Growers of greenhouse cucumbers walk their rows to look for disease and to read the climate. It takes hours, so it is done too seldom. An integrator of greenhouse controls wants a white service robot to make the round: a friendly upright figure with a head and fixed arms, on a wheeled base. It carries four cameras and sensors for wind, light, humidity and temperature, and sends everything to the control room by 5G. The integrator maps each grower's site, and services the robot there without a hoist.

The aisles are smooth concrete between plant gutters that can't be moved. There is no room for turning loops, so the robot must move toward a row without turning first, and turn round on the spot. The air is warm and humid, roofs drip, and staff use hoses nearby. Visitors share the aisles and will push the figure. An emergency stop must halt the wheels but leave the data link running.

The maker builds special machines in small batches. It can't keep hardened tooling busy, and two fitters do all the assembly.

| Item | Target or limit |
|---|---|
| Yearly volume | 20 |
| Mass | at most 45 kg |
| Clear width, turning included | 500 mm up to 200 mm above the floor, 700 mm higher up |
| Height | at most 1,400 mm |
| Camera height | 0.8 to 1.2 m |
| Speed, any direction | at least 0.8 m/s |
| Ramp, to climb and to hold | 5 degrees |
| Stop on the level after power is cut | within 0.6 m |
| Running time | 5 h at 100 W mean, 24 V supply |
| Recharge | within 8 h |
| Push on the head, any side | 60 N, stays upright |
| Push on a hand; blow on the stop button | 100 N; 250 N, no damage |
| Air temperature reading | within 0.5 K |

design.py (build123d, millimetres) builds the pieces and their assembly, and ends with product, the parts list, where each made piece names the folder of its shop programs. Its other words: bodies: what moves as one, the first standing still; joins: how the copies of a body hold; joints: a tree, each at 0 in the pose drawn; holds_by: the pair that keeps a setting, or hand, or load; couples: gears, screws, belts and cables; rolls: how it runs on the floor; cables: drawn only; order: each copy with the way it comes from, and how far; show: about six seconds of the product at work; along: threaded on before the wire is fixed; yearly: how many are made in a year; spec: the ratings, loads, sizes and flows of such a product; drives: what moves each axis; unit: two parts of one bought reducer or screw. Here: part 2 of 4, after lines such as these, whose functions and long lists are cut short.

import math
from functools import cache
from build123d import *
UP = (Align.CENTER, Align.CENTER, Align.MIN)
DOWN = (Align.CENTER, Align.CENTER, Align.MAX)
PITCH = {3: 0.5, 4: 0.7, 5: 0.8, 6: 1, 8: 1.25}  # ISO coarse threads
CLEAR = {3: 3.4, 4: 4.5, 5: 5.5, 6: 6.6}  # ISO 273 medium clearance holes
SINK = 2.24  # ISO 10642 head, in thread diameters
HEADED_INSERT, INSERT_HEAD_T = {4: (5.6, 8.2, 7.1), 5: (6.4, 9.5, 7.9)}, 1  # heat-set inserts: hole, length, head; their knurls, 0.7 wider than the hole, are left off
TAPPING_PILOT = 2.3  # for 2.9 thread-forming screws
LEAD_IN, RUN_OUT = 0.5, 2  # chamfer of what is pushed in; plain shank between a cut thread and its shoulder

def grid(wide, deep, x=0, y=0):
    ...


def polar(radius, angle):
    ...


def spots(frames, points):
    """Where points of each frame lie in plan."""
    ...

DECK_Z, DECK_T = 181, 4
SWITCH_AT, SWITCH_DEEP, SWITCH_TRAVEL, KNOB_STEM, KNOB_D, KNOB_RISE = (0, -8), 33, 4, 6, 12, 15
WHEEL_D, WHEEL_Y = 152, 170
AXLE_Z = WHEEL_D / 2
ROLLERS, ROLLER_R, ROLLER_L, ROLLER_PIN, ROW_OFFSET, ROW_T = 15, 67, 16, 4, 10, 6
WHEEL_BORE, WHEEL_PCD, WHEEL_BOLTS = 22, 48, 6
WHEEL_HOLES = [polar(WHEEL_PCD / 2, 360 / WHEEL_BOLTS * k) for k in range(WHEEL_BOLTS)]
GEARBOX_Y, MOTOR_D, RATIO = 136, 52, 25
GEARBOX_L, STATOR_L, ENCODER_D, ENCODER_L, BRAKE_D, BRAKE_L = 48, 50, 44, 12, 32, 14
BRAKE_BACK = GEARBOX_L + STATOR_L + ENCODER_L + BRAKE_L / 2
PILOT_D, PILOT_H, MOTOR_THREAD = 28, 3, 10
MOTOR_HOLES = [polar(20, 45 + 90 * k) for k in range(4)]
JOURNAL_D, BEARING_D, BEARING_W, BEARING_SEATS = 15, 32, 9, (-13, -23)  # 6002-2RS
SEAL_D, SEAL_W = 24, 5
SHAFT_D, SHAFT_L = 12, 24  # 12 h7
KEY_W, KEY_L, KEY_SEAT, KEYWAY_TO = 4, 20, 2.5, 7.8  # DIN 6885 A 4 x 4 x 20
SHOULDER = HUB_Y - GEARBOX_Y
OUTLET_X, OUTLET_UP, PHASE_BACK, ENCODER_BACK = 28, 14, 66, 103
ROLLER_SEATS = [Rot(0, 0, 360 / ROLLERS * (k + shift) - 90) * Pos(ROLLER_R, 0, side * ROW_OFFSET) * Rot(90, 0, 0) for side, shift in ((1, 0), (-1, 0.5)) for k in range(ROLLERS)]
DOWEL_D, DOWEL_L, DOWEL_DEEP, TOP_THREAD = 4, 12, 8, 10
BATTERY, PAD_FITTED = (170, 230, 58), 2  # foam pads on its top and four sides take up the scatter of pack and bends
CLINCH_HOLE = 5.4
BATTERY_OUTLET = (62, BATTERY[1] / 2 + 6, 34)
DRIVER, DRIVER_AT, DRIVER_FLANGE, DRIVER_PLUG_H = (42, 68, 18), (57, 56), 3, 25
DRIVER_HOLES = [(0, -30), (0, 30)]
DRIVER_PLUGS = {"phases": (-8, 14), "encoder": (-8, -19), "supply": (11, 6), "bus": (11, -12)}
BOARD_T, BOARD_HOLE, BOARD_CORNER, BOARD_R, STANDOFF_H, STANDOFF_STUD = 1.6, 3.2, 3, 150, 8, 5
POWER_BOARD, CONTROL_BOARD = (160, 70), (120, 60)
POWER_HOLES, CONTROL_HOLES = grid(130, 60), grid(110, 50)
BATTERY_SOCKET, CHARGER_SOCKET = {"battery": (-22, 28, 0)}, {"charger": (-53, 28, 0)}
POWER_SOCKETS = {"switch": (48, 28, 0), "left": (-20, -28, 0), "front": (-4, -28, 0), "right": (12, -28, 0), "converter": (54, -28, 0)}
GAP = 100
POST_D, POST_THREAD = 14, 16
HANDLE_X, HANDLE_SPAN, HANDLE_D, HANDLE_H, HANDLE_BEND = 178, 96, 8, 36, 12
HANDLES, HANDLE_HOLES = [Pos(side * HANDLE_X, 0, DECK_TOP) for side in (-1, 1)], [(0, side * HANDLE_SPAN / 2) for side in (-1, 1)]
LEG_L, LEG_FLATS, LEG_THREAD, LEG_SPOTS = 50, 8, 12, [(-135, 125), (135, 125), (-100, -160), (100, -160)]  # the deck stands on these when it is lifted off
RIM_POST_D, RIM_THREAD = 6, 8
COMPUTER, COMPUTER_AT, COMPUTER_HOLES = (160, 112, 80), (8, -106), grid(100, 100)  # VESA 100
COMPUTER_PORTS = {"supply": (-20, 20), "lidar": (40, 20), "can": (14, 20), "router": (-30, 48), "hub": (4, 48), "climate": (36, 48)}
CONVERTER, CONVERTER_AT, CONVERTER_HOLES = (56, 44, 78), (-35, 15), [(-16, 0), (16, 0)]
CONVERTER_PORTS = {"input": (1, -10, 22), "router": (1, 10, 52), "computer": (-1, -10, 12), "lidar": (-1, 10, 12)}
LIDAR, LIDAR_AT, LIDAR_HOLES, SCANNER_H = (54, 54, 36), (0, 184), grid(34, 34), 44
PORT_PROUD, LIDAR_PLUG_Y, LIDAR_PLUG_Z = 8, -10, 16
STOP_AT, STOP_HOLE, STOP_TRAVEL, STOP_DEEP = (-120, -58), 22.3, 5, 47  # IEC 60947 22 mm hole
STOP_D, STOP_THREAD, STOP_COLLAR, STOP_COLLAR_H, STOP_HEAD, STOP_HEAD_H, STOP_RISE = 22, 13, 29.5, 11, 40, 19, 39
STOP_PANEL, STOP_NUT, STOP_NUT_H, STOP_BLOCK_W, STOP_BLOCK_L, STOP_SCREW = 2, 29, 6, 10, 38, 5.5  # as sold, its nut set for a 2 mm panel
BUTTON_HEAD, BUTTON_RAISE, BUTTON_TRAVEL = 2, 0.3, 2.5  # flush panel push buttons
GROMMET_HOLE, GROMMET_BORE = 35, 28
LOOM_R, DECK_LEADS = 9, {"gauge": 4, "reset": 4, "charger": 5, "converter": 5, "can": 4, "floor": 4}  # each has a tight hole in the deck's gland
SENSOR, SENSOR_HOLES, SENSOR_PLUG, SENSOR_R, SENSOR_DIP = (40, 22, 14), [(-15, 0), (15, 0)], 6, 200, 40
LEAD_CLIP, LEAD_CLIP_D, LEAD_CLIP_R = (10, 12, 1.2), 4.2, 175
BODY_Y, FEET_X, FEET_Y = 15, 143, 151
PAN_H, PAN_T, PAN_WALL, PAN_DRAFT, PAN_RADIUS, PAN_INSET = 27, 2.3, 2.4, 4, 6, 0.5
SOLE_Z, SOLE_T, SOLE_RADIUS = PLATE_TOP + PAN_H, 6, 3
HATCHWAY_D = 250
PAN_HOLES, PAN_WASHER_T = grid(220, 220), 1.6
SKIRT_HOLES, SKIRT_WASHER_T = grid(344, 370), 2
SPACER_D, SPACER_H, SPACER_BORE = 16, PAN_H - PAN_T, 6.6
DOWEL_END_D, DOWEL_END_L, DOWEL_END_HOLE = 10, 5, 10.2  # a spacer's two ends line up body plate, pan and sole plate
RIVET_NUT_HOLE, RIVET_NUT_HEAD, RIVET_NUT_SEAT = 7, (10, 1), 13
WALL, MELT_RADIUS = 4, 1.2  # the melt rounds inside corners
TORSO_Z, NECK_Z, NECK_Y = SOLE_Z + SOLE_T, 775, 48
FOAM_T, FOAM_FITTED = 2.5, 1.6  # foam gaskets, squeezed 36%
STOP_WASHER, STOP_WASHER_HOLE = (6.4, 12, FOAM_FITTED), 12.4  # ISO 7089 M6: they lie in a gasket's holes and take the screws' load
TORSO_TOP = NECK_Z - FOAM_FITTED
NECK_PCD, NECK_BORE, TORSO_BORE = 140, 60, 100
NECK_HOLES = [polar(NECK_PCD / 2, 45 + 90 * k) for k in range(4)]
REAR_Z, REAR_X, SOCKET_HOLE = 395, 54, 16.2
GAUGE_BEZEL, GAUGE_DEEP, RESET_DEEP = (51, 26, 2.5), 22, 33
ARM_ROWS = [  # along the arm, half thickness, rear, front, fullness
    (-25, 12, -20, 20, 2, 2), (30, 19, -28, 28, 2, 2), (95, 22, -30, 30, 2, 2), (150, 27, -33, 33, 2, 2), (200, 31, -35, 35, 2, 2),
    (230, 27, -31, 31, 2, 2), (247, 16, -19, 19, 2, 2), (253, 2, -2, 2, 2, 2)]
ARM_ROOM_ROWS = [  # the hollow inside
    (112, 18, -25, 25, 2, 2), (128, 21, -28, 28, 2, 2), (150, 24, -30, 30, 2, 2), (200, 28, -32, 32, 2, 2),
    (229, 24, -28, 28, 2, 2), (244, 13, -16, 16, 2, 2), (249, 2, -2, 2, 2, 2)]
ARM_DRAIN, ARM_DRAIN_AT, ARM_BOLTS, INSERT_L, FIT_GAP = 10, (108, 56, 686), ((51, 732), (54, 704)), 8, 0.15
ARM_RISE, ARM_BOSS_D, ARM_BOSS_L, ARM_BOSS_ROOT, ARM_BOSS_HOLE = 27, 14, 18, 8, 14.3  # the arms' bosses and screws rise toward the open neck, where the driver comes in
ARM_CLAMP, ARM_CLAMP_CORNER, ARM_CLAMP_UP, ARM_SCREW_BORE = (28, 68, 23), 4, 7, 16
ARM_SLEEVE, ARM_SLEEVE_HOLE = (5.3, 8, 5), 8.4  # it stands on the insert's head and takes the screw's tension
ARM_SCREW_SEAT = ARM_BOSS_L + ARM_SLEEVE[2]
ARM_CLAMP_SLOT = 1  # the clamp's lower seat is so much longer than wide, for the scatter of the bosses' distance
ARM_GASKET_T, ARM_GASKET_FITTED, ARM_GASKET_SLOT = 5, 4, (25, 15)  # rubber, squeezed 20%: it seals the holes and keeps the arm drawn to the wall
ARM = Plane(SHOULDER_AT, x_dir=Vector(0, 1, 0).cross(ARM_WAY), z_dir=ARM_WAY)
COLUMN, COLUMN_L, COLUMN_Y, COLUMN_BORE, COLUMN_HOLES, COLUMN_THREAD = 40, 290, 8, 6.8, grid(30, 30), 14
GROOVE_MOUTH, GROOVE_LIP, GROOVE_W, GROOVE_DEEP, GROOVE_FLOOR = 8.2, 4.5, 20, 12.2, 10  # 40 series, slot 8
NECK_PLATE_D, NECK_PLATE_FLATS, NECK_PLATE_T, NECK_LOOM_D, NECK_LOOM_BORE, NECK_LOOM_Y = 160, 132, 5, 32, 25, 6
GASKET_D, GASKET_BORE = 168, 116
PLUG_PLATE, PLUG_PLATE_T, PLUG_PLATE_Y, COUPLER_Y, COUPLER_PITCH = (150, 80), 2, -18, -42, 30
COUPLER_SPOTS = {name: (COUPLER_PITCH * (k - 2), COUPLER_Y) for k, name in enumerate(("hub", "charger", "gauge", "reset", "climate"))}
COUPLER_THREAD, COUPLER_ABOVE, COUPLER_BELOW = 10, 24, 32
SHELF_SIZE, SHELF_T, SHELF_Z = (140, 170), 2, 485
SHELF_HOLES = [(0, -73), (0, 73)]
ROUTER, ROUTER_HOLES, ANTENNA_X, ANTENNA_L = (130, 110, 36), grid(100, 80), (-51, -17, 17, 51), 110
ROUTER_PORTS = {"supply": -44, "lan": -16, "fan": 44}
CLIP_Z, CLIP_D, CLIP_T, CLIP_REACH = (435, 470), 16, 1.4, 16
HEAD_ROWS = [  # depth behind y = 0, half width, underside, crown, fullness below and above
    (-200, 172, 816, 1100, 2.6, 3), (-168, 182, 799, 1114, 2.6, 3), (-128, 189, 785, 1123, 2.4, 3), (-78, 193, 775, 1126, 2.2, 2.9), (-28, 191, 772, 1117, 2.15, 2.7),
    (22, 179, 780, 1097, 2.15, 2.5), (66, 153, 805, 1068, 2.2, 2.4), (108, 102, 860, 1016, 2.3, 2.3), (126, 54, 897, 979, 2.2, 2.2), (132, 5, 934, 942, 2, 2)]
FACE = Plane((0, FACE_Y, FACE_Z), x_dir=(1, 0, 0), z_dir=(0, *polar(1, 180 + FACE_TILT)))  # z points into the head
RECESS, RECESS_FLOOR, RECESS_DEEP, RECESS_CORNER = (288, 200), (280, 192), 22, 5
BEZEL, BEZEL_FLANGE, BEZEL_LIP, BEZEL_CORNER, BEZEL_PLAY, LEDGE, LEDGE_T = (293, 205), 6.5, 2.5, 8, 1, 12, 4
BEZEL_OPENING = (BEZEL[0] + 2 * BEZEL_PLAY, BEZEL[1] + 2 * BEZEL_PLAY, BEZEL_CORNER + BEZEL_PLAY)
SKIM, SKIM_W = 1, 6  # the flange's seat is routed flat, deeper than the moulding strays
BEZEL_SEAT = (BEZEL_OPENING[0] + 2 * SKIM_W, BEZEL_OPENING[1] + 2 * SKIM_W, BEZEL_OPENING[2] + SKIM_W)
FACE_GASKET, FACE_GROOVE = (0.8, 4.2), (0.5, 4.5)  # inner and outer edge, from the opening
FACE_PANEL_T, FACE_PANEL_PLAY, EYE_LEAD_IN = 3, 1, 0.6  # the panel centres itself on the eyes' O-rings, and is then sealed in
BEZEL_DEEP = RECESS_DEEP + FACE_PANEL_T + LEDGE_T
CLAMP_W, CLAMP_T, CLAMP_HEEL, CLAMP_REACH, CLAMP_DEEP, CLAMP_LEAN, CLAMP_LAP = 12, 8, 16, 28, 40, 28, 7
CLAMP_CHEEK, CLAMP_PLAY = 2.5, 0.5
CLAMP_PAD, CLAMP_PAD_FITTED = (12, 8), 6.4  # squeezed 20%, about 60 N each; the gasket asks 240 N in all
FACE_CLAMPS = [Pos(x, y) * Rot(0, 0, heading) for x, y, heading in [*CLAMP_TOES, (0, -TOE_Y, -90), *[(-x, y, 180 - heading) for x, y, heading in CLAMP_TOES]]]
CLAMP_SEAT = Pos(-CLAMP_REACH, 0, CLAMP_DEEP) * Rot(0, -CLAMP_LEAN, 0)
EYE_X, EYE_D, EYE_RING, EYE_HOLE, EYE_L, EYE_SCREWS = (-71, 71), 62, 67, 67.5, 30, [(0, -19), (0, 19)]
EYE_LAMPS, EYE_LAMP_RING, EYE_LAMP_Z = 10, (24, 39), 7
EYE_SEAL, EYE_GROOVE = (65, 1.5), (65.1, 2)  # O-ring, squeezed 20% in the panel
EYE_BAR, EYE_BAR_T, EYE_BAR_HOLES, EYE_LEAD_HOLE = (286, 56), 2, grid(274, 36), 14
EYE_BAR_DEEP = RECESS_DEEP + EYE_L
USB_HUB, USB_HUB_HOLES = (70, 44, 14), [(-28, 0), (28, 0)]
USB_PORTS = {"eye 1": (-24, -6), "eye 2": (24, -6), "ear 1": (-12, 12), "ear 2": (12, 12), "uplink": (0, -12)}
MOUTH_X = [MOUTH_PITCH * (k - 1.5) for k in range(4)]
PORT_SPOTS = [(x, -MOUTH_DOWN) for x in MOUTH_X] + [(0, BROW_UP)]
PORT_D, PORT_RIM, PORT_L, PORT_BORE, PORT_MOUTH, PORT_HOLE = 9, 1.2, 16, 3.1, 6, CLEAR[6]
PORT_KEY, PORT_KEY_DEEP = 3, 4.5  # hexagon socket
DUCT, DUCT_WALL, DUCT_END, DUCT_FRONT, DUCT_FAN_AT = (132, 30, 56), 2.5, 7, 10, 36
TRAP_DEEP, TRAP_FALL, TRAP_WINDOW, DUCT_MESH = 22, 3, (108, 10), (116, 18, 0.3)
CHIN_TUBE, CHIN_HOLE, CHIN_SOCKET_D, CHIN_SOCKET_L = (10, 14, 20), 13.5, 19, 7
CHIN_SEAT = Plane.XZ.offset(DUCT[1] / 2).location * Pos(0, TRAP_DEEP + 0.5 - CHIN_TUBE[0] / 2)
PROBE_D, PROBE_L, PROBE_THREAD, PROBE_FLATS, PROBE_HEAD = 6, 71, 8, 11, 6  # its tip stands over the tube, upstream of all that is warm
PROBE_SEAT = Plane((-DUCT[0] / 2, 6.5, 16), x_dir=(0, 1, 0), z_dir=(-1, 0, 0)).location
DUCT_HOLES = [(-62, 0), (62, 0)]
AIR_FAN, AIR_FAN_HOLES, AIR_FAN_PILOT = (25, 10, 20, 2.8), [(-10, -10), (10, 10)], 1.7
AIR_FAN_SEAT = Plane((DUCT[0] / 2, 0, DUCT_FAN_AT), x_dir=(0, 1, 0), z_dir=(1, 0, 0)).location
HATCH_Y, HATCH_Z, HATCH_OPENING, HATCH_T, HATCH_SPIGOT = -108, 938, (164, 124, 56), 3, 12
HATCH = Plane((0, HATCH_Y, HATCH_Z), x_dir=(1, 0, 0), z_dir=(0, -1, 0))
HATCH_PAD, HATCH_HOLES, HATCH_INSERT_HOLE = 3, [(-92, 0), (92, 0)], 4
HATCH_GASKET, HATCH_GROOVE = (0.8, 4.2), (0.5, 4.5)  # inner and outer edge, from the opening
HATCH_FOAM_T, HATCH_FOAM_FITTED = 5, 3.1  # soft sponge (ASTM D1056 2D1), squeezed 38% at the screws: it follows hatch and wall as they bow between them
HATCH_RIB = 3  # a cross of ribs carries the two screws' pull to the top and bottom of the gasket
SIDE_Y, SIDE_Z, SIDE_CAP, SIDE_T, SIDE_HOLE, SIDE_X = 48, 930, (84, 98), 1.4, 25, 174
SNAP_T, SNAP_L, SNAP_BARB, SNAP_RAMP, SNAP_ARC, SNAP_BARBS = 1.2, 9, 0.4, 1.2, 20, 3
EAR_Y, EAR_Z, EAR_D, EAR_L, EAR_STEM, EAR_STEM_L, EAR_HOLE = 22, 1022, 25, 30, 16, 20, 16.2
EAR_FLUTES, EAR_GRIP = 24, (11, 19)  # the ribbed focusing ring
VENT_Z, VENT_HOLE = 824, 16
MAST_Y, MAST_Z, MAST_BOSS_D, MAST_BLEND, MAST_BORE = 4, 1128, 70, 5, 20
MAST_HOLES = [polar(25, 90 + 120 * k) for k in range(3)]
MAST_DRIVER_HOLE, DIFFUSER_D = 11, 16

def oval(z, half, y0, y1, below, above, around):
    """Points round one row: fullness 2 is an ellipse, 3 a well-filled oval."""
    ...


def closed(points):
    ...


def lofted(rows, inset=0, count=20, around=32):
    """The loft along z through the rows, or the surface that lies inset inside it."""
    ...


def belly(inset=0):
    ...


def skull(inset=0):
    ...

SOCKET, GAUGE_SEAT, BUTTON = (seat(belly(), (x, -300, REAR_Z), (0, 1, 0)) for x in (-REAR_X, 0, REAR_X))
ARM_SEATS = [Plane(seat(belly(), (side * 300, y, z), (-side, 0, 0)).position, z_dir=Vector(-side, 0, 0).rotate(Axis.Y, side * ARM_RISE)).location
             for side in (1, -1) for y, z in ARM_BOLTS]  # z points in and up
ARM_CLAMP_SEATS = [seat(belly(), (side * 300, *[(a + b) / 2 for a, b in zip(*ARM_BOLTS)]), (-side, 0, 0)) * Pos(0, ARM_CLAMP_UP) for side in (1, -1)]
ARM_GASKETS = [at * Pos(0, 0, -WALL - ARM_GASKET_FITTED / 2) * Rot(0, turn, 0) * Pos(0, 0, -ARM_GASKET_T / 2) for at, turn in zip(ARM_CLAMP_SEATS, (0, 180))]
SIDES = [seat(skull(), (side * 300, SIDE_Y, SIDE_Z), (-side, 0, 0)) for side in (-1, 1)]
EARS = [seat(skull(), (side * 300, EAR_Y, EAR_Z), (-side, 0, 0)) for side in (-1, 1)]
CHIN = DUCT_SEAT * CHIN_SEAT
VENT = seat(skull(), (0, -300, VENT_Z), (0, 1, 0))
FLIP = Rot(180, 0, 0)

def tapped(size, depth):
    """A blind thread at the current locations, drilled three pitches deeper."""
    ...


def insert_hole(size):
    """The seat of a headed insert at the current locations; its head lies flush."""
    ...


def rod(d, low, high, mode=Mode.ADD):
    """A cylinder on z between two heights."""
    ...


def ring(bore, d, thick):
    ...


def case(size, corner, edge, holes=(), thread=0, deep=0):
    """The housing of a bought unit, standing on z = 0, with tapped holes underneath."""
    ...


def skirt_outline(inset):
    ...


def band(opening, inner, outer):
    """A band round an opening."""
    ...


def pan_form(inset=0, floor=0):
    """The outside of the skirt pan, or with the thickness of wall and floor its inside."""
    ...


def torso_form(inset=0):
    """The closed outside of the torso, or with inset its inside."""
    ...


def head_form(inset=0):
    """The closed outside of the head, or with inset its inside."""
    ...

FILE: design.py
def make_load_post():
    with BuildPart() as post:
        rod(POST_D, 0, GAP)
        chamfer(post.edges().filter_by(GeomType.CIRCLE), LEAD_IN)
        with Locations(FLIP, Pos(0, 0, GAP)):
            tapped(6, POST_THREAD)
    return post.part


def make_rim_post():
    with BuildPart() as post:
        rod(RIM_POST_D, 0, GAP)
        with Locations(FLIP, Pos(0, 0, GAP)):
            tapped(3, RIM_THREAD)
    return post.part


def bare_board(size, holes):
    with BuildPart() as board:
        with BuildSketch():
            RectangleRounded(*size[:2], BOARD_CORNER)
            with Locations(*holes):
                Circle(BOARD_HOLE / 2, mode=Mode.SUBTRACT)
        extrude(amount=BOARD_T)
    return board.part


def make_power_board():
    with BuildPart() as board:
        add(bare_board(POWER_BOARD, POWER_HOLES))
        for table, poles, pitch, pin, aside in ((BATTERY_SOCKET, 2, 7.2, 4.5, 0), (POWER_SOCKETS, 2, 5, 1.8, 0), (CHARGER_SOCKET, 3, 3.96, 1.7, 0.55)):  # XT60, XT30 and JST VH pins
            with Locations(*[Pos(x, y) * Rot(0, 0, angle) * Pos(0, aside) for x, y, angle in table.values()]), GridLocations(pitch, 0, poles, 1):
                Hole(pin / 2)
    return board.part


def make_control_board():
    return bare_board(CONTROL_BOARD, CONTROL_HOLES)


# Made pieces of the body


def make_skirt_pan():
    with BuildPart() as pan:
        add(pan_form())
        add(pan_form(PAN_WALL, PAN_T), mode=Mode.SUBTRACT)
        Hole(HATCHWAY_D / 2)
        with Locations(*PAN_HOLES):
            Hole(CLEAR[4] / 2)
        with Locations(*SKIRT_HOLES):
            Hole(DOWEL_END_HOLE / 2)
    return pan.part


def make_sole_plate():
    with BuildPart() as sole:  # the ledge round the feet is a piece of its own, as the torso's mould can't fill it
        extrude(skirt_outline(0), amount=SOLE_T)
        fillet(sole.edges().group_by(Axis.Z)[-1], SOLE_RADIUS)
        Hole(HATCHWAY_D / 2)
        with Locations(*[(*spot, SOLE_T) for spot in SKIRT_HOLES]):
            CounterBoreHole(DOWEL_END_HOLE / 2, RIVET_NUT_SEAT / 2, RIVET_NUT_HEAD[1])
    return sole.part


def make_skirt_spacer():
    with BuildPart() as spacer:
        rod(DOWEL_END_D, -DOWEL_END_L, SPACER_H + DOWEL_END_L)
        chamfer(spacer.edges().filter_by(GeomType.CIRCLE), LEAD_IN)
        rod(SPACER_D, 0, SPACER_H)
        Hole(SPACER_BORE / 2)
    return spacer.part


def make_torso_shell():
    outside, inside = torso_form(), torso_form(WALL)
    with BuildPart() as shell:
        add(outside)
        with Locations((0, BODY_Y, TORSO_Z + 2 * WALL)):
            Hole(HATCHWAY_D / 2, 3 * WALL)
            with Locations(*SKIRT_HOLES):
                Hole(RIVET_NUT_HOLE / 2, 3 * WALL)
        with Locations((0, NECK_Y, TORSO_TOP)):
            Hole(TORSO_BORE / 2, 2 * WALL)
            with Locations(*NECK_HOLES):
                Hole(CLEAR[5] / 2, 2 * WALL)
        with Locations(*ARM_SEATS):
            Cylinder(ARM_BOSS_HOLE / 2, 2 * ARM_SCREW_SEAT, mode=Mode.SUBTRACT)
        with Locations(*[frame * Pos(0, 0, WALL) for frame in (SOCKET, GAUGE_SEAT, BUTTON)]):
            Hole(SOCKET_HOLE / 2, 3 * WALL)
        add(inside, mode=Mode.SUBTRACT)
    return shell.part


@cache
def make_right_arm():
    outside, room, torso = lofted(ARM_ROWS, count=20, around=16), lofted(ARM_ROOM_ROWS, count=16, around=16), belly(-FIT_GAP)
    drain = ARM.from_local_coords((0, 0, ARM_ROOM_ROWS[2][0])) - Vector(ARM_DRAIN_AT)
    with BuildPart() as boss:
        rod(ARM_BOSS_D, -ARM_BOSS_L - ARM_BOSS_ROOT, 0)
        chamfer(boss.edges().group_by(Axis.Z)[-1], LEAD_IN)
    with BuildPart() as arm:
        with Locations(ARM):
            add(outside)
        add(torso, mode=Mode.SUBTRACT)
        with Locations(Plane(ARM_DRAIN_AT, z_dir=drain)):  # lets the powder out
            Cylinder(ARM_DRAIN / 2, drain.length, align=UP, mode=Mode.SUBTRACT)
        with Locations(ARM):
            add(room, mode=Mode.SUBTRACT)
        with Locations(*[frame * Pos(0, 0, ARM_BOSS_L) for frame in ARM_SEATS[:2]]):  # bosses for heat-set inserts
            add(boss.part)
            insert_hole(5)
    return arm.part


def make_left_arm():
    right = make_right_arm()
    with BuildPart() as arm:
        mirror(right, about=Plane.YZ)
    return arm.part


@cache
def make_right_arm_clamp():
    """It seats on both bosses of an arm, and presses the gasket against the inside of the torso. The upper boss locates it; the lower clocks it, in a slot."""
    room = belly(WALL + ARM_GASKET_FITTED)
    upper, lower = (Plane(frame) for frame in ARM_SEATS[:2])
    apart = lower.to_local_coords(upper.origin)
    with BuildPart() as clamp:
        with BuildSketch(Plane(ARM_CLAMP_SEATS[0])):
            RectangleRounded(*ARM_CLAMP[:2], ARM_CLAMP_CORNER)
        extrude(amount=-ARM_CLAMP[2])
        add(room, mode=Mode.INTERSECT)
        for d, low, high in ((ARM_BOSS_HOLE, -ARM_BOSS_L, ARM_BOSS_L), (ARM_SLEEVE_HOLE, 0, ARM_SCREW_SEAT), (ARM_SCREW_BORE, ARM_SCREW_SEAT, 2 * ARM_SCREW_SEAT)):
            with Locations(upper):
                rod(d, low, high, Mode.SUBTRACT)
            with BuildSketch(lower.offset(low)):
                SlotCenterToCenter(ARM_CLAMP_SLOT, d, rotation=math.degrees(math.atan2(apart.Y, apart.X)))
            extrude(amount=high - low, mode=Mode.SUBTRACT)
    return clamp.part


def make_left_arm_clamp():
    right = make_right_arm_clamp()
    with BuildPart() as clamp:
        mirror(right, about=Plane.YZ)
    return clamp.part


def make_arm_gasket():
    middle = Plane(ARM_GASKETS[0]).offset(ARM_GASKET_T / 2)
    bosses = [middle.to_local_coords(middle.intersect(frame.z_axis)) for frame in ARM_SEATS[:2]]
    with BuildPart() as gasket:  # drawn flat, though it bends to the wall
        with BuildSketch():
            RectangleRounded(*ARM_CLAMP[:2], ARM_CLAMP_CORNER)
            with Locations(*[(boss.X, boss.Y) for boss in bosses]):
                SlotOverall(*ARM_GASKET_SLOT, rotation=90, mode=Mode.SUBTRACT)
        extrude(amount=ARM_GASKET_T)
    return gasket.part


def column_section():
    mouth, wide, lip, floor = GROOVE_MOUTH / 2, GROOVE_W / 2, COLUMN / 2 - GROOVE_LIP, COLUMN / 2 - GROOVE_DEEP
    side = [(mouth, COLUMN), (mouth, lip), (wide, lip), (wide, floor + wide - GROOVE_FLOOR / 2), (GROOVE_FLOOR / 2, floor)]
    with BuildSketch() as section:
        RectangleRounded(COLUMN, COLUMN, 3)
        with PolarLocations(0, 4):
            Polygon(*side[::-1], *[(-x, y) for x, y in side], align=None, mode=Mode.SUBTRACT)
        Circle(COLUMN_BORE / 2, mode=Mode.SUBTRACT)
        with Locations(*COLUMN_HOLES):
            Circle((5 - PITCH[5]) / 2, mode=Mode.SUBTRACT)
    return section.sketch


def make_column():
    with BuildPart() as column:
        extrude(column_section(), amount=COLUMN_L)
        with Locations(FLIP, Pos(0, 0, COLUMN_L)), Locations(*COLUMN_HOLES):
            Hole(5 / 2, COLUMN_THREAD)
    return column.part


def make_plug_plate():
    with BuildPart() as plate:
        with BuildSketch():
            with Locations((0, PLUG_PLATE_Y)):
                RectangleRounded(*PLUG_PLATE, 8)
            with Locations(*COLUMN_HOLES):
                Circle(CLEAR[5] / 2, mode=Mode.SUBTRACT)
            with Locations(*COUPLER_SPOTS.values()):
                Circle(SOCKET_HOLE / 2, mode=Mode.SUBTRACT)
        extrude(amount=PLUG_PLATE_T)
    return plate.part


def make_neck_plate():
    """It backs the torso's top; its flats pass the arms' clamps."""
    with BuildPart() as plate:
        with BuildSketch():
            Circle(NECK_PLATE_D / 2)
            Rectangle(NECK_PLATE_FLATS, 2 * NECK_PLATE_D, mode=Mode.INTERSECT)
            with Locations((0, NECK_LOOM_Y)):
                Circle(NECK_LOOM_D / 2, mode=Mode.SUBTRACT)
            with Locations(*NECK_HOLES):
                Circle(CLEAR[5] / 2, mode=Mode.SUBTRACT)
        extrude(amount=NECK_PLATE_T)
    return plate.part


def foam_ring(bore, d, holes):
    with BuildPart() as gasket:
        add(ring(bore, d, FOAM_T))
        with Locations(*holes):
            Hole(STOP_WASHER_HOLE / 2)
    return gasket.part


def make_neck_gasket():
    return foam_ring(GASKET_BORE, GASKET_D, NECK_HOLES)


def make_router_shelf():
    with BuildPart() as shelf:
        with BuildSketch():
            RectangleRounded(*SHELF_SIZE, 8)
            with Locations(*SHELF_HOLES):
                Circle(CLEAR[5] / 2, mode=Mode.SUBTRACT)
            with Locations(*ROUTER_HOLES):
                Circle(CLEAR[4] / 2, mode=Mode.SUBTRACT)
        extrude(amount=SHELF_T)
    return shelf.part


# Made pieces of the head


def make_head_shell():
    outside, inside = head_form(), head_form(WALL)
    with BuildPart() as shell:
        add(outside)
        with BuildSketch(FACE):
            RectangleRounded(*BEZEL_OPENING)
        extrude(amount=2 * WALL, both=True, mode=Mode.SUBTRACT)
        with BuildSketch(FACE):
            RectangleRounded(*BEZEL_SEAT)
        extrude(amount=SKIM, both=True, mode=Mode.SUBTRACT)
        with Locations(CHIN):
            rod(CHIN_HOLE, 0, CHIN_TUBE[2] + WALL, Mode.SUBTRACT)
        with Locations(*[FACE.location * Pos(*spot) * FLIP for spot in PORT_SPOTS]):
            Hole(PORT_HOLE / 2, 2 * WALL)
        with BuildSketch(HATCH):
            RectangleRounded(*HATCH_OPENING)
        extrude(amount=-2 * WALL, mode=Mode.SUBTRACT)
        with Locations(HATCH), Locations(*HATCH_HOLES):  # for heat-set inserts
            Hole(HATCH_INSERT_HOLE / 2, 2 * WALL)
        with Locations(*[frame * Pos(0, 0, WALL) for frame in EARS]):
            Hole(EAR_HOLE / 2, 3 * WALL)
        with Locations(VENT * Pos(0, 0, WALL)):
            Hole(VENT_HOLE / 2, 3 * WALL)
        with Locations(*[frame * Pos(0, 0, WALL) for frame in SIDES]):  # the side caps snap into these
            Hole(SIDE_HOLE / 2, 3 * WALL)
        with Locations((0, MAST_Y, MAST_Z)):
            Hole(MAST_BORE / 2, 2 * WALL)
            with Locations(*MAST_HOLES):
                Hole(CLEAR[4] / 2, 2 * WALL)
        with Locations(Pos(0, NECK_Y, NECK_Z) * FLIP):
            Hole(NECK_BORE / 2, 2 * WALL)
            with Locations(*NECK_HOLES):
                Hole(RIVET_NUT_HOLE / 2, 2 * WALL)
        with Locations(*[Pos(x, MAST_Y + y, NECK_Z) * FLIP for x, y in MAST_HOLES[1:]]):  # the driver's way to the rear mast screws
            Hole(MAST_DRIVER_HOLE / 2, 2 * WALL)
        add(inside, mode=Mode.SUBTRACT)
    return shell.part


def clamp_bosses():
    """On the bezel's back, each clamp lies on a leaning boss, between two cheeks"""
    with BuildPart() as boss:
        with Locations(CLAMP_SEAT):
            with Locations((0, 0, CLAMP_CHEEK)):
                Box(CLAMP_HEEL, CLAMP_W + 2 * CLAMP_CHEEK, CLAMP_DEEP, align=DOWN)
            Box(CLAMP_HEEL, CLAMP_W + CLAMP_PLAY, CLAMP_CHEEK, align=UP, mode=Mode.SUBTRACT)
        split(bisect_by=Plane.XY.offset(BEZEL_DEEP - LEDGE_T + 1))
    with BuildPart() as bosses:
        with Locations(*FACE_CLAMPS):
            add(boss.part)
        Box(BEZEL[0] - 3, BEZEL[1] - 3, 2 * CLAMP_DEEP, align=UP, mode=Mode.INTERSECT)
    return bosses.part


def make_face_bezel():
    """The head's face is z = 0, and z points into the head."""
    bosses = clamp_bosses()
    with BuildPart() as bezel:  # the recess is let in under a thin flange, as it would lock the head's mould
        for wider, deep in ((0, BEZEL_DEEP), (BEZEL_FLANGE, -BEZEL_LIP)):
            with BuildSketch(Plane.XY.offset(SKIM)):
                RectangleRounded(BEZEL[0] + 2 * wider, BEZEL[1] + 2 * wider, BEZEL_CORNER + wider)
            extrude(amount=deep - SKIM)
        chamfer(bezel.edges().group_by(Axis.Z)[-1], 1)
        fillet(bezel.edges().group_by(Axis.Z)[0], 1.8)
        extrude(Pos(0, 0, SKIM) * band(BEZEL_OPENING, *FACE_GROOVE), amount=-FOAM_FITTED, mode=Mode.SUBTRACT)
        for size, deep in ((RECESS, -BEZEL_LIP), (RECESS_FLOOR, RECESS_DEEP)):
            with BuildSketch(Plane.XY.offset(deep)):
                RectangleRounded(*size, RECESS_CORNER)
        loft(mode=Mode.SUBTRACT)
        for ledge, deep in ((0, RECESS_DEEP + FACE_PANEL_T), (LEDGE, BEZEL_DEEP)):
            with BuildSketch():
                RectangleRounded(RECESS_FLOOR[0] - 2 * ledge, RECESS_FLOOR[1] - 2 * ledge, RECESS_CORNER)
            extrude(amount=deep, mode=Mode.SUBTRACT)
        with Locations(*[(*spot, EYE_BAR_DEEP) for spot in EYE_BAR_HOLES]):  # bosses for the eye bar
            Cylinder(4.5, EYE_BAR_DEEP - BEZEL_DEEP, align=DOWN)
            Hole(TAPPING_PILOT / 2, 10)
        add(bosses)
        with Locations(*[clamp * CLAMP_SEAT for clamp in FACE_CLAMPS]):
            insert_hole(4)
    return bezel.part


def make_face_gasket():
    with BuildPart() as gasket:
        extrude(band(BEZEL_OPENING, *FACE_GASKET), amount=FOAM_T)
    return gasket.part


def make_face_clamp():
    """Its leg stands on the z axis, and the head's face is z = 0."""
    heel = [(CLAMP_SEAT * Pos(side * CLAMP_HEEL / 2, 0, z)).position for side, z in ((1, CLAMP_T), (-1, CLAMP_T), (-1, 0), (1, 0))]
    with BuildPart() as clamp:
        with BuildSketch(Plane.XZ):
            Polygon(*[(corner.X, corner.Z) for corner in heel], (0, heel[-1].Z), (0, heel[0].Z), align=None)
        extrude(amount=CLAMP_W / 2, both=True)
        rod(CLAMP_W, WALL + CLAMP_PAD_FITTED, heel[0].Z)
        with Locations(CLAMP_SEAT):
            Hole(CLEAR[4] / 2)
    return clamp.part


def make_face_panel():
    with BuildPart() as panel:
        with BuildSketch():
            RectangleRounded(RECESS_FLOOR[0] - 2 * FACE_PANEL_PLAY, RECESS_FLOOR[1] - 2 * FACE_PANEL_PLAY, RECESS_CORNER)
        extrude(amount=FACE_PANEL_T)
        with Locations(*[(x, 0, FACE_PANEL_T) for x in EYE_X]):
            CounterSinkHole(EYE_HOLE / 2, EYE_HOLE / 2 + EYE_LEAD_IN, counter_sink_angle=90)
    return panel.part


def make_eye_bar():
    eyes = [Pos(x, 0) for x in EYE_X]
    with BuildPart() as bar:
        with BuildSketch():
            RectangleRounded(*EYE_BAR, 5)
            with Locations(*EYE_BAR_HOLES, *USB_HUB_HOLES, *spots(eyes, EYE_SCREWS)):
                Circle(CLEAR[3] / 2, mode=Mode.SUBTRACT)
            with Locations(*eyes):
                Circle(EYE_LEAD_HOLE / 2, mode=Mode.SUBTRACT)
        extrude(amount=EYE_BAR_T)
    return bar.part


def make_hatch_gasket():
    with BuildPart() as gasket:
        extrude(band(HATCH_OPENING, *HATCH_GASKET), amount=HATCH_FOAM_T)
    return gasket.part


def make_rear_hatch():
    """The back of the head's own loft, seated on z = 0."""
    outside, inside = (HATCH.to_local_coords(skull(inset)) for inset in (0, HATCH_T))
    _, half, low, high, n, _ = next(row for row in HEAD_ROWS if row[0] == -HATCH_Y)
    rim = Face(closed(oval(0, half - 2, low - HATCH_Z + 2, high - HATCH_Z - 2, n, n, 32)))
    wide, tall, corner = HATCH_OPENING
    with BuildPart() as room:
        with BuildSketch(Plane.XY.offset(-HATCH_SPIGOT)):
            RectangleRounded(wide - 6, tall - 6, corner - 3)
            Rectangle(wide, HATCH_RIB, mode=Mode.SUBTRACT)
            Rectangle(HATCH_RIB, tall, mode=Mode.SUBTRACT)
        extrude(amount=40)
        add(inside, mode=Mode.INTERSECT)
    with BuildPart() as hatch:
        extrude(rim, amount=40, dir=(0, 0, 1))
        add(outside, mode=Mode.INTERSECT)
        with BuildSketch():  # spigot
            RectangleRounded(wide - 1, tall - 1, corner - 0.5)
        extrude(amount=-HATCH_SPIGOT)
        chamfer(hatch.edges().group_by(Axis.Z)[0], LEAD_IN)
        add(room.part, mode=Mode.SUBTRACT)
        extrude(band(HATCH_OPENING, *HATCH_GROOVE), amount=HATCH_FOAM_FITTED, mode=Mode.SUBTRACT)
        with Locations(*[(*spot, HATCH_PAD + 10) for spot in HATCH_HOLES]):
            CounterBoreHole(CLEAR[3] / 2, 3.3, 10)
    return hatch.part


@cache
def make_right_cap():
    outside, inside = skull(-SIDE_T), skull(-FIT_GAP)
    r, barb = SIDE_HOLE / 2 - FIT_GAP, SIDE_HOLE / 2 + SNAP_BARB
    with BuildPart() as catch:  # its ramp pulls the cap onto the wall
        with BuildSketch(Plane.XZ):
            Polygon((r - SNAP_T / 2, -WALL), (r - SNAP_T / 2, 1 - SNAP_L), (r, 1 - SNAP_L), (barb, -WALL - SNAP_RAMP), (r, -WALL), align=None)
        revolve(axis=Axis.Z, revolution_arc=SNAP_ARC)
    with BuildPart() as collar:  # it gives between its three catches
        rod(2 * r, -SNAP_L, SIDE_T / 2)
        chamfer(collar.edges().group_by(Axis.Z)[0], LEAD_IN)
        Hole(r - SNAP_T)
        with PolarLocations(0, SNAP_BARBS):
            add(catch.part)
    with BuildPart() as cap:
        with BuildSketch(Plane.YZ.shift_origin((0, SIDE_Y, SIDE_Z)).offset(SIDE_X)):
            Ellipse(SIDE_CAP[0] / 2, SIDE_CAP[1] / 2)
        extrude(amount=30)
        add(inside, mode=Mode.SUBTRACT)
        add(outside, mode=Mode.INTERSECT)
        with Locations(SIDES[1]):
            add(collar.part)
    return cap.part


def make_left_cap():
    right = make_right_cap()
    with BuildPart() as cap:
        mirror(right, about=Plane.YZ)
    return cap.part


def make_mast_gasket():
    return foam_ring(MAST_BORE, MAST_BOSS_D, MAST_HOLES)


def make_air_port():
    with BuildPart() as port:
        rod(PORT_D, 0, PORT_RIM)
        rod(6, -PORT_L, 0)
        chamfer(port.edges().group_by(Axis.Z)[0] + port.edges().group_by(Axis.Z)[-1], LEAD_IN)
        with Locations((0, 0, PORT_RIM)):
            CounterSinkHole(PORT_BORE / 2, PORT_MOUTH / 2, counter_sink_angle=90)
        with BuildSketch(Plane.XY.offset(PORT_RIM)):
            RegularPolygon(PORT_KEY / 2, 6, major_radius=False)
        extrude(amount=-PORT_KEY_DEEP, mode=Mode.SUBTRACT)
    return port.part


def make_air_duct():
    wide, tall, deep = DUCT
    x, y = wide / 2 - DUCT_END, tall / 2 - DUCT_WALL
    with BuildPart() as duct:
        with BuildSketch():
            RectangleRounded(wide, tall, 2)
        extrude(amount=deep)
        with BuildSketch(Plane.XY.offset(deep)):
            RectangleRounded(2 * x, 2 * y, 2)
        extrude(amount=TRAP_DEEP + DUCT_WALL - deep, mode=Mode.SUBTRACT)
        with BuildSketch(Plane.XY.offset(DUCT_WALL)):
            Polygon((x, y), (-x, y), (-x, TRAP_FALL - y), (0, -y), (x, TRAP_FALL - y), align=None)
        extrude(amount=TRAP_DEEP - DUCT_WALL, mode=Mode.SUBTRACT)
        with BuildSketch(Plane.XY.offset(TRAP_DEEP)):
            SlotOverall(*TRAP_WINDOW)
        extrude(amount=DUCT_WALL, mode=Mode.SUBTRACT)
        with Locations(CHIN_SEAT):
            rod(CHIN_SOCKET_D, 0, CHIN_SOCKET_L)
            rod(CHIN_TUBE[0], -DUCT_WALL - 1, 0, Mode.SUBTRACT)
            with Locations((0, 0, CHIN_SOCKET_L)):
                CounterSinkHole(CHIN_HOLE / 2, CHIN_HOLE / 2 + 2 * LEAD_IN, CHIN_SOCKET_L, 90)
        with Locations(PROBE_SEAT):
            Hole((PROBE_THREAD + 1) / 2, DUCT_END)  # for a heat-set insert
        with Locations(*[(port, 0, DUCT_FRONT) for port in MOUTH_X]):
            Cylinder(6.5, DUCT_FRONT, align=DOWN)
            Hole(PORT_HOLE / 2, DUCT_FRONT)
            Hole((6 + 1) / 2, INSERT_L)  # for an M6 heat-set insert
        with Locations(*[(*spot, deep) for spot in DUCT_HOLES]):
            Hole(TAPPING_PILOT / 2, 9)
        with Locations(AIR_FAN_SEAT):
            Hole(AIR_FAN[0] / 2 - 3, DUCT_END + 0.5)
            with Locations(*AIR_FAN_HOLES):
                Hole(AIR_FAN_PILOT / 2, DUCT_END + 0.5)
    return duct.part

def make_climate_board():
    return bare_board(DUCT, DUCT_HOLES)


# Bought fasteners


def screw(d, length, side):
    """A shank under a head with that side outline, and a hexagon socket."""
    top = side[-1][1]
    with BuildPart() as part:
        with BuildSketch(Plane.XZ):
            Polygon((0, -length), (0.4 * d, -length), (d / 2, 0.1 * d - length), *side, (0, top), align=None)
        revolve(axis=Axis.Z)
        with BuildSketch(Plane.XY.offset(top)):
            RegularPolygon(0.31 * d, 6, major_radius=False)
        extrude(amount=-0.35 * d, mode=Mode.SUBTRACT)
    return part.part


@cache
def make_button_screw(d, length):  # ISO 7380
    r, h = {3: 5.7, 4: 7.6, 5: 9.5, 6: 10.5}[d] / 2, 0.55 * d
    return screw(d, length, [(d / 2, 0), (r, 0), (r, 0.15 * h), (0.8 * r, 0.62 * h), (0.45 * r, h)])


@cache
def make_cap_screw(d, length):  # ISO 4762
    r = {3: 5.5, 4: 7, 5: 8.5, 6: 10}[d] / 2
    return screw(d, length, [(d / 2, 0), (r, 0), (r, 0.9 * d), (r - 0.1 * d, d)])


@cache
def make_sunk_screw(d, length):  # ISO 10642
    return screw(d, length, [(d / 2, (1 - SINK) * d / 2), (SINK * d / 2, 0)])


@cache
def make_tapping_screw(d, length):
    return screw(d, length, [(d / 2, 0), (0.95 * d, 0), (0.95 * d, 0.48 * d), (0.62 * d, 0.83 * d)])


def make_nut(d, flats, thick):
    with BuildPart() as nut:
        with BuildSketch():
            RegularPolygon(flats / 2, 6, major_radius=False)
            Circle(d / 2, mode=Mode.SUBTRACT)
        extrude(amount=thick)
    return nut.part


def make_dowel():  # ISO 2338
    with BuildPart() as dowel:
        rod(DOWEL_D, 0, DOWEL_L)
        chamfer(dowel.edges().filter_by(GeomType.CIRCLE), 0.4)
    return dowel.part


def make_key():
    with BuildPart() as key:
        with BuildSketch(Plane.YZ.offset(SHAFT_D / 2 - KEY_SEAT)):
            SlotOverall(KEY_L, KEY_W, rotation=90)
        extrude(amount=KEY_W)
    return key.part


def make_insert(d, length=INSERT_L):
    with BuildPart() as insert:
        rod(d + 1, -length, 0)
        Hole(d / 2)
    return insert.part


def make_headed_insert(size):
    hole, length, head = HEADED_INSERT[size]
    with BuildPart() as insert:
        rod(hole, -length, 0)
        rod(head, -INSERT_HEAD_T, 0)
        Hole(size / 2)
    return insert.part


def make_clamp_pad():
    with BuildPart() as pad:
        Cylinder(CLAMP_PAD[0] / 2, CLAMP_PAD[1])
    return pad.part


def make_clinch_nut():
    with BuildPart() as nut:
        rod(7.9, 0, 2)
        rod(CLINCH_HOLE, -0.9, 0)
        Hole(4 / 2)
    return nut.part


def make_rivet_nut(head, thick):
    with BuildPart() as nut:
        rod(head, 0, thick)
        rod(RIVET_NUT_HOLE - 0.1, -14.5, 0)
        Hole(5 / 2)
        rod(5.6, -9, thick, Mode.SUBTRACT)
    return nut.part


def make_slot_nut():
    side = [(3.9, 1.2), (3.9, 0), (6.75, 0), (6.75, -4), (4.35, -6.4)]
    with BuildPart() as nut:
        with BuildSketch(Plane.XZ):
            Polygon(*side[::-1], *[(-x, z) for x, z in side], align=None)
        extrude(amount=11, both=True)
        Hole(5 / 2)
    return nut.part


def make_standoff():
    with BuildPart() as standoff:
        with BuildSketch():
            RegularPolygon(5.5 / 2, 6, major_radius=False)
        extrude(amount=STANDOFF_H)
        rod(3, -STANDOFF_STUD, 0)
        rod(3, STANDOFF_H - 6, STANDOFF_H, Mode.SUBTRACT)
    return standoff.part


def make_deck_leg():
    with BuildPart() as leg:
        with BuildSketch():
            RegularPolygon(LEG_FLATS / 2, 6, major_radius=False)
        extrude(amount=-LEG_L)
        Hole(4 / 2, LEG_THREAD)
    return leg.part


def make_handle():
    half, top = HANDLE_SPAN / 2, HANDLE_H - HANDLE_D / 2
    with BuildPart() as handle:
        with BuildLine():
            FilletPolyline((0, -half, 0), (0, -half, top), (0, half, top), (0, half, 0), radius=HANDLE_BEND)
        with BuildSketch(Plane((0, -half, 0))):
            Circle(HANDLE_D / 2)
        sweep()
        with Locations(*[Pos(*spot) * FLIP for spot in HANDLE_HOLES]):
            Hole(4 / 2, 10)
    return handle.part


def make_grommet(hole, bore, panel):
    """The panel lies under z = 0, between a flange and a barb."""
    with BuildPart() as grommet:
        with BuildSketch(Plane.XZ):
            Polygon((bore / 2, -panel - 3), (hole / 2 - 0.5, -panel - 3), (hole / 2 + 0.7, -panel - 0.8), (hole / 2 + 0.7, -panel - 0.2), (hole / 2, -panel - 0.2), (hole / 2, 0),
                    (hole / 2 + 2, 0), (hole / 2 + 1.5, 1.5), (bore / 2, 1.5), align=None)
        revolve(axis=Axis.Z)
    return grommet.part


def make_deck_gland():
    with BuildPart() as gland:
        add(make_grommet(GROMMET_HOLE, GROMMET_BORE, DECK_T))
        rod(GROMMET_BORE, -DECK_T - 3, 1.5)
        for k, d in enumerate(DECK_LEADS.values()):
            with Locations(polar(LOOM_R, 360 * k / len(DECK_LEADS))):
                Hole(d / 2)
    return gland.part


def make_coupler():
    """A panel's feed-through, with a keyed plug in each end."""
    with BuildPart() as coupler:
        rod(13, -COUPLER_BELOW, COUPLER_ABOVE)
        chamfer(coupler.edges().filter_by(GeomType.CIRCLE), 2)
        rod(20, 0, 3)
        rod(16, -COUPLER_THREAD, 0)
    return coupler.part


def make_cable_clip():
    """The screw stands on the origin."""
    with BuildPart() as clip:
        with BuildSketch(Plane.XZ):
            with Locations((-CLIP_REACH, 0)):
                Rectangle(CLIP_REACH + 6, 2 * CLIP_T, align=Align.MIN)
            with Locations((-CLIP_REACH, CLIP_D / 2 + CLIP_T)):
                Circle(CLIP_D / 2 + CLIP_T)
                Circle(CLIP_D / 2, mode=Mode.SUBTRACT)
        extrude(amount=6, both=True)
        Hole(5.3 / 2)
    return clip.part


def make_lead_clip():
    with BuildPart() as clip:
        Box(*LEAD_CLIP, align=UP)
        with BuildSketch(Plane.XZ):
            with Locations((0, LEAD_CLIP[2] + LEAD_CLIP_D / 2 + 0.2)):
                Circle(LEAD_CLIP_D / 2 + 1)
                Circle(LEAD_CLIP_D / 2, mode=Mode.SUBTRACT)
        extrude(amount=3, both=True)
    return clip.part


def make_o_ring(bore, cord):
    with BuildPart() as seal:
        Torus((bore + cord) / 2, cord / 2)
    return seal.part


# The bought gearmotor: its face lies on z = 0, the shaft points along +z


def make_gearbox_case():
    with BuildPart() as gearbox:
        rod(MOTOR_D, -GEARBOX_L, 0)
        rod(PILOT_D - 0.03, 0, PILOT_H)
        chamfer(gearbox.edges().group_by(Axis.Z)[-1], LEAD_IN)
        rod(SEAL_D, BEARING_SEATS[0], PILOT_H, Mode.SUBTRACT)
        rod(BEARING_D, -GEARBOX_L, BEARING_SEATS[0] + BEARING_W, Mode.SUBTRACT)
        rod(MOTOR_D - 8, -GEARBOX_L, BEARING_SEATS[1] - 1, Mode.SUBTRACT)  # ring gear
        with Locations(*MOTOR_HOLES):
            Hole(5 / 2, MOTOR_THREAD)
    return gearbox.part


def make_gearbox_output():
    with BuildPart() as output:
        rod(MOTOR_D - 9, 2 - GEARBOX_L, BEARING_SEATS[1] - 2)  # the two stages' planets and carriers
        rod(JOURNAL_D + 4, BEARING_SEATS[1] - 2, BEARING_SEATS[1] - 0.05)
        rod(JOURNAL_D - 0.04, BEARING_SEATS[1] - 2, SHOULDER)
        rod(SHAFT_D - 0.02, SHOULDER, SHOULDER + SHAFT_L)
        chamfer(output.edges().group_by(Axis.Z)[-1], LEAD_IN)
        rod(11, -GEARBOX_L, 16 - GEARBOX_L, Mode.SUBTRACT)
        rod(5, SHOULDER + SHAFT_L - 12, SHOULDER + SHAFT_L, Mode.SUBTRACT)
        with BuildSketch(Plane.YZ.offset(SHAFT_D / 2 - KEY_SEAT)):
            with Locations((0, SHOULDER + SHAFT_L / 2)):
                SlotOverall(KEY_L, KEY_W, rotation=90)
        extrude(amount=KEY_W, mode=Mode.SUBTRACT)
    return output.part


def make_motor_stator():
    tail = -GEARBOX_L - STATOR_L
    with BuildPart() as stator:
        rod(MOTOR_D, tail, -GEARBOX_L)
        chamfer(stator.edges().filter_by(GeomType.CIRCLE), 1)
        with Locations(Plane.YZ.offset(-OUTLET_X).location * Pos(OUTLET_UP, -PHASE_BACK)):
            Cylinder(4.5, 12, align=UP)
        rod(27, tail + 6, -GEARBOX_L - 6, Mode.SUBTRACT)
        rod(6.06, tail, 0, Mode.SUBTRACT)
    return stator.part


def make_motor_rotor():
    tail = -GEARBOX_L - STATOR_L
    with BuildPart() as rotor:
        rod(6, -BRAKE_BACK - 4, 2 - GEARBOX_L)
        rod(10, 0.1 - GEARBOX_L, 15 - GEARBOX_L)  # sun pinion
        rod(26, tail + 8, -GEARBOX_L - 8)  # magnets
        rod(20, tail + 6.1, tail + 8)
        rod(30, tail - 8, tail - 7)  # encoder disc
        rod(24, -BRAKE_BACK - 4, -BRAKE_BACK - 2.5)  # brake disc
    return rotor.part


def make_encoder_cap():
    tail = -GEARBOX_L - STATOR_L
    with BuildPart() as cap:
        rod(ENCODER_D, tail - ENCODER_L, tail)
        fillet(cap.edges().group_by(Axis.Z)[0], 2)
        with Locations(Plane.YZ.offset(-OUTLET_X).location * Pos(OUTLET_UP, -ENCODER_BACK)):
            Cylinder(3.5, 16, align=UP)
        rod(ENCODER_D - 5, tail - ENCODER_L + 2.5, tail, Mode.SUBTRACT)
        rod(7, tail - ENCODER_L, tail, Mode.SUBTRACT)
    return cap.part


def make_motor_brake():
    """Drawn with its coil live and the disc free."""
    with BuildPart() as brake:
        with Locations((0, 0, -BRAKE_BACK)):
            Cylinder(BRAKE_D / 2, BRAKE_L)
        fillet(brake.edges().group_by(Axis.Z)[0], 1.5)
        rod(26, -BRAKE_BACK - 4.2, -BRAKE_BACK - 2.3, Mode.SUBTRACT)
        rod(7, -BRAKE_BACK - 4, 0, Mode.SUBTRACT)
    return brake.part


# The bought omni wheel


def make_wheel_frame():
    finger = WHEEL_D / 2 - 4
    with BuildPart() as frame:
        rod(62, -ROW_OFFSET, ROW_OFFSET)
        for side in (-1, 1):
            rod(2 * finger, side * ROW_OFFSET - ROW_T / 2, side * ROW_OFFSET + ROW_T / 2)
        with Locations(*ROLLER_SEATS):
            Box(2 * (WHEEL_D / 2 - ROLLER_R + 1), ROW_T + 2, ROLLER_L + 0.6, mode=Mode.SUBTRACT)
            Cylinder(ROLLER_PIN / 2, ROLLER_L + 2)
        Hole(WHEEL_BORE / 2)
        with Locations(*WHEEL_HOLES):
            Hole(CLEAR[5] / 2)
        with PolarLocations(43, 6, 30):
            Hole(9)
    return frame.part


def make_wheel_roller():
    end = math.sqrt(AXLE_Z**2 - (ROLLER_L / 2) ** 2) - ROLLER_R
    with BuildPart() as roller:
        with BuildSketch(Plane.XZ):
            with BuildLine():
                ThreePointArc((end, -ROLLER_L / 2), (AXLE_Z - ROLLER_R, 0), (end, ROLLER_L / 2))
                Polyline((end, ROLLER_L / 2), (ROLLER_PIN / 2 + 0.05, ROLLER_L / 2), (ROLLER_PIN / 2 + 0.05, -ROLLER_L / 2), (end, -ROLLER_L / 2))
            make_face()
        revolve(axis=Axis.Z)
    return roller.part


# Other bought units


def make_battery():
    with BuildPart() as battery:
        Box(*BATTERY, align=UP)
        fillet(battery.edges(), 4)
        with Locations(Plane(BATTERY_OUTLET, z_dir=(0, 1, 0))):
            Cylinder(6, 8, align=DOWN)
    return battery.part


def make_pad(size):
    with BuildPart() as pad:
        Box(*size, align=DOWN)
    return pad.part


def make_motor_driver():
    with BuildPart() as driver:
        Box(*DRIVER[:2], DRIVER_FLANGE, align=UP)
        Box(DRIVER[0], DRIVER[1] - 18, DRIVER[2], align=UP)
        with Locations(*DRIVER_PLUGS.values()):
            Box(7, 11, DRIVER_PLUG_H, align=UP)
        with Locations(*DRIVER_HOLES):
            Hole(CLEAR[4] / 2)
    return driver.part


def make_connector(size):
    """A board's socket with its keyed plug in it."""
    with BuildPart() as connector:
        with BuildSketch() as outline:
            Rectangle(*size[:2])
            chamfer(outline.vertices().group_by(Axis.X)[0], 1.4)
        extrude(amount=size[2])
    return connector.part


def make_floor_sensor():
    wide, tall, deep = SENSOR
    with BuildPart() as sensor:
        add(case(SENSOR, 3, 1))
        with Locations((0, 0, deep / 2)):  # a plug at each end
            Cylinder(4.5, wide + 2 * SENSOR_PLUG, rotation=(0, 90, 0))
        with Locations((0, 0, deep)):  # window
            Box(wide / 2, tall / 2, 1, mode=Mode.SUBTRACT)
        with Locations(*SENSOR_HOLES):
            Hole(CLEAR[3] / 2)
    return sensor.part


def make_button_body(button, travel, deep):
    with BuildPart() as body:
        rod(18, 0, BUTTON_HEAD)
        chamfer(body.edges().group_by(Axis.Z)[-1], 0.8)
        rod(16, -15, 0)
        rod(14, -deep, 0)
        rod(button + 0.2, -3 - travel, BUTTON_HEAD, Mode.SUBTRACT)
    return body.part


def make_switch_knob():
    with BuildPart() as knob:
        rod(KNOB_D, BUTTON_HEAD + SWITCH_TRAVEL + 1, KNOB_RISE)
        fillet(knob.edges().filter_by(GeomType.CIRCLE), 2.5)
        rod(KNOB_STEM, -3, KNOB_RISE - 1)
    return knob.part


def make_button_cap(button):
    with BuildPart() as cap:
        rod(button, -3, BUTTON_HEAD + BUTTON_RAISE)
        fillet(cap.edges().group_by(Axis.Z)[-1], 0.5)
    return cap.part


def make_stop_body():
    with BuildPart() as body:
        rod(STOP_COLLAR, 0, STOP_COLLAR_H)
        fillet(body.edges().group_by(Axis.Z)[-1], 1.2)
        rod(STOP_D, -STOP_THREAD, 0)
        rod(0.82 * STOP_D + 0.3, STOP_COLLAR_H - STOP_TRAVEL - 1, STOP_COLLAR_H, Mode.SUBTRACT)
    return body.part


def make_stop_head():
    with BuildPart() as head:
        rod(STOP_HEAD, STOP_RISE - STOP_HEAD_H, STOP_RISE)
        fillet(head.edges().group_by(Axis.Z)[-1], STOP_HEAD_H / 2)
        fillet(head.edges().group_by(Axis.Z)[0], 1.5)
        rod(0.82 * STOP_D, STOP_COLLAR_H - 0.8, STOP_RISE - STOP_HEAD_H)
        with BuildSketch(Plane.XY.offset(STOP_RISE)):  # arrows that show the way to turn
            for angle in (0, 120, 240):
                SlotArc(CenterArc((0, 0), 0.19 * STOP_HEAD, angle, 60), 0.035 * STOP_HEAD)
                with Locations(Pos(*polar(0.19 * STOP_HEAD, angle)) * Rot(0, 0, angle + 30)):
                    RegularPolygon(0.07 * STOP_HEAD, 3)
        extrude(amount=-0.7, mode=Mode.SUBTRACT)
    return head.part


def make_stop_nut():
    with BuildPart() as nut:
        rod(STOP_NUT, -STOP_PANEL - STOP_NUT_H, -STOP_PANEL)
        with PolarLocations(STOP_NUT / 2, 12):
            Hole(0.05 * STOP_NUT, STOP_PANEL + STOP_NUT_H)
        Hole(STOP_D / 2, STOP_PANEL + STOP_NUT_H)
    return nut.part


def make_stop_contacts():
    with BuildPart() as contacts:
        with Locations((0, 0, -STOP_THREAD)):
            Box(STOP_COLLAR, STOP_COLLAR, 6, align=DOWN)
        fillet(contacts.edges().filter_by(Axis.Z), 2)
        with Locations((0, 0, -STOP_DEEP)), GridLocations(STOP_BLOCK_W, 0, 2, 1):
            Box(STOP_BLOCK_W - 0.3, STOP_BLOCK_L, STOP_DEEP - STOP_THREAD - 6, align=UP)
        with GridLocations(STOP_BLOCK_W, STOP_BLOCK_L, 2, 2), Locations((0, 0, 8 - STOP_DEEP)):  # the wires go in at the blocks' ends
            Box(4.5, 12, 4.5, mode=Mode.SUBTRACT)
        with GridLocations(STOP_BLOCK_W, STOP_BLOCK_L - 10, 2, 2):  # sunk terminal screws
            rod(STOP_SCREW + 1, -STOP_DEEP, 3 - STOP_DEEP, Mode.SUBTRACT)
            rod(STOP_SCREW, 1 - STOP_DEEP, 3.4 - STOP_DEEP)
            with Locations((0, 0, 1 - STOP_DEEP)):
                Box(STOP_SCREW, 1, 1.6, mode=Mode.SUBTRACT)
    return contacts.part


def make_computer():
    wide, deep, high = COMPUTER
    with BuildPart() as computer:
        add(case(COMPUTER, 8, 3, COMPUTER_HOLES, 4, 8))
        with Locations((0, 0, high)), GridLocations(0, 8, 1, 12):  # fins
            Box(wide, 4.5, 12, align=DOWN, mode=Mode.SUBTRACT)
        with Locations(*[(wide / 2, y, z) for y, z in COMPUTER_PORTS.values()]):
            Box(2 * PORT_PROUD, 14, 11)
        with Locations(Plane.XZ.offset(deep / 2)), Locations((-60, 48), (-4, 48)):  # power button and lamp
            Cylinder(5, 3)
    return computer.part


def make_converter():
    with BuildPart() as converter:
        add(case(CONVERTER, 7, 3, CONVERTER_HOLES, 4, 8))
        with Locations(*[(side * CONVERTER[0] / 2, y, z) for side, y, z in CONVERTER_PORTS.values()]):
            Box(2 * PORT_PROUD, 10, 8)
    return converter.part


def make_lidar_base():
    with BuildPart() as base:
        add(case(LIDAR, 3, 1, LIDAR_HOLES, 3, 6))
        with Locations(Plane.YZ.location * Pos(LIDAR_PLUG_Y, LIDAR_PLUG_Z)), Locations(Location(), FLIP):
            Cylinder(5, LIDAR[0] / 2 + PORT_PROUD, align=UP)
        rod(20.1, LIDAR[2] - 12, LIDAR[2], Mode.SUBTRACT)
    return base.part


def make_lidar_rotor():
    with BuildPart() as rotor:
        rod(20, -11.9, 0.5)
    return rotor.part


def make_lidar_scanner():
    with BuildPart() as scanner:
        with Locations((0, 0, 0.5)):
            Cone(23, 19, SCANNER_H, align=UP)
        fillet(scanner.edges().group_by(Axis.Z)[-1], 3)
        with Locations((0, 21, 20)):  # the laser's window
            Box(18, 8, 9, mode=Mode.SUBTRACT)
    return scanner.part


def make_fan_frame(side, deep, pitch, hole):
    with BuildPart() as frame:
        with BuildSketch():
            RectangleRounded(side, side, 0.4 * (side - pitch))
            Circle(side / 2 - 1.4, mode=Mode.SUBTRACT)
            with Locations(*grid(pitch, pitch)):
                Circle(hole / 2, mode=Mode.SUBTRACT)
        extrude(amount=deep)
        rod(side / 2, 0, 2)
        with PolarLocations(side / 4, 3):
            Box(side / 2 - 1, 2.4, 2, align=UP)
        rod(3, 0, deep - 3)
    return frame.part


def make_fan_rotor(side, deep):
    with BuildPart() as rotor:
        with Locations((0, 0, deep / 2 + 1)), PolarLocations(side / 3, 7):
            Box(side / 3, deep - 4, 0.8, rotation=(45, 0, 0))
        rod(side - 4, 2.2, deep, Mode.INTERSECT)
        rod(side / 2, 2.1, deep - 0.5)
        rod(3.06, 0, deep - 2.9, Mode.SUBTRACT)
    return rotor.part


def make_router():
    wide, tall, deep = ROUTER
    with BuildPart() as router:
        add(case(ROUTER, 4, 2, ROUTER_HOLES, 4, 8))
        with Locations(*[(x, -tall / 2, deep / 2) for x in ROUTER_PORTS.values()]):
            Box(14, 2 * PORT_PROUD, 11)
    return router.part


def make_antenna():
    with BuildPart() as antenna:
        rod(10, 0, 22)
        Cone(4.5, 3, ANTENNA_L, align=UP)
        fillet(antenna.edges().group_by(Axis.Z)[-1], 2)
    return antenna.part


def make_gauge():
    with BuildPart() as gauge:
        add(case(GAUGE_BEZEL, 2, 0.8))
        rod(16, -GAUGE_DEEP, 0)
        with Locations((0, 0, GAUGE_BEZEL[2])):
            Box(40, 17, 1, mode=Mode.SUBTRACT)
    return gauge.part


def make_charge_socket():
    with BuildPart() as socket:
        rod(20, 0, 2.5)
        chamfer(socket.edges().group_by(Axis.Z)[-1], 0.8)
        rod(16, -14, 0)
        rod(12, -20, 0)
        rod(13, -8, 2.5, Mode.SUBTRACT)
        with Locations((0, 0, -8)), PolarLocations(3.8, 3, 90):
            Cylinder(1, 8, align=UP)
    return socket.part


def make_eye_housing():
    with BuildPart() as housing:
        rod(EYE_RING, -FACE_PANEL_T - 1, 1.5)
        fillet(housing.edges().group_by(Axis.Z)[-1], 1)
        rod(EYE_RING, -(FACE_PANEL_T + EYE_GROOVE[1]) / 2, -(FACE_PANEL_T - EYE_GROOVE[1]) / 2, Mode.SUBTRACT)
        rod(EYE_GROOVE[0], -FACE_PANEL_T, 0)
        rod(EYE_D - 4, -EYE_L, 0)
        rod(9, -EYE_L - 6, 0)
        with Locations(*[Pos(*spot, -EYE_L) * FLIP for spot in EYE_SCREWS]):
            Hole(3 / 2, 6)
    return housing.part


def make_eye_dome():
    r = EYE_D / 2
    with BuildPart() as dome:
        with BuildSketch(Plane.XZ):
            with BuildLine():
                Polyline((0, 14), (0, 0), (r, 0), (r, 2), (r - 3, 3))
                RadiusArc((r - 3, 3), (11, 10), -45)
                Polyline((11, 10), (10, 12), (7, 12))
                RadiusArc((7, 12), (0, 14), -13.25)
            make_face()
        revolve(axis=Axis.Z)
        with BuildSketch(Plane.XY.offset(EYE_LAMP_Z)):  # a ring of infrared lamps round the lens
            Circle(EYE_LAMP_RING[1] / 2)
            Circle(EYE_LAMP_RING[0] / 2, mode=Mode.SUBTRACT)
            with PolarLocations(EYE_LAMP_RING[0] / 2, EYE_LAMPS):
                Rectangle(EYE_LAMP_RING[0] - 4, 1, mode=Mode.SUBTRACT)
        extrude(amount=r, mode=Mode.SUBTRACT)
    return dome.part


def make_ear_camera():
    with BuildPart() as camera:
        rod(EAR_D, 0, EAR_L - 9)
        with Locations((0, 0, EAR_GRIP[0])), PolarLocations(EAR_D / 2, EAR_FLUTES):
            Box(1.2, 1.4, EAR_GRIP[1] - EAR_GRIP[0], align=UP, mode=Mode.SUBTRACT)
        rod(EAR_D - 3, 0, EAR_L - 6)
        rod(EAR_D + 2, EAR_L - 7, EAR_L)
        chamfer(camera.edges().group_by(Axis.Z)[-1], 1)
        rod(EAR_STEM, -EAR_STEM_L, 0)
        rod(EAR_D - 6, EAR_L - 2, EAR_L, Mode.SUBTRACT)
    return camera.part


def make_usb_hub():
    with BuildPart() as hub:
        add(case(USB_HUB, 3, 1, USB_HUB_HOLES, 3, 6))
        with Locations(*[(*port, USB_HUB[2]) for port in USB_PORTS.values()]):
            Box(13, 6, PORT_PROUD, align=UP)
    return hub.part
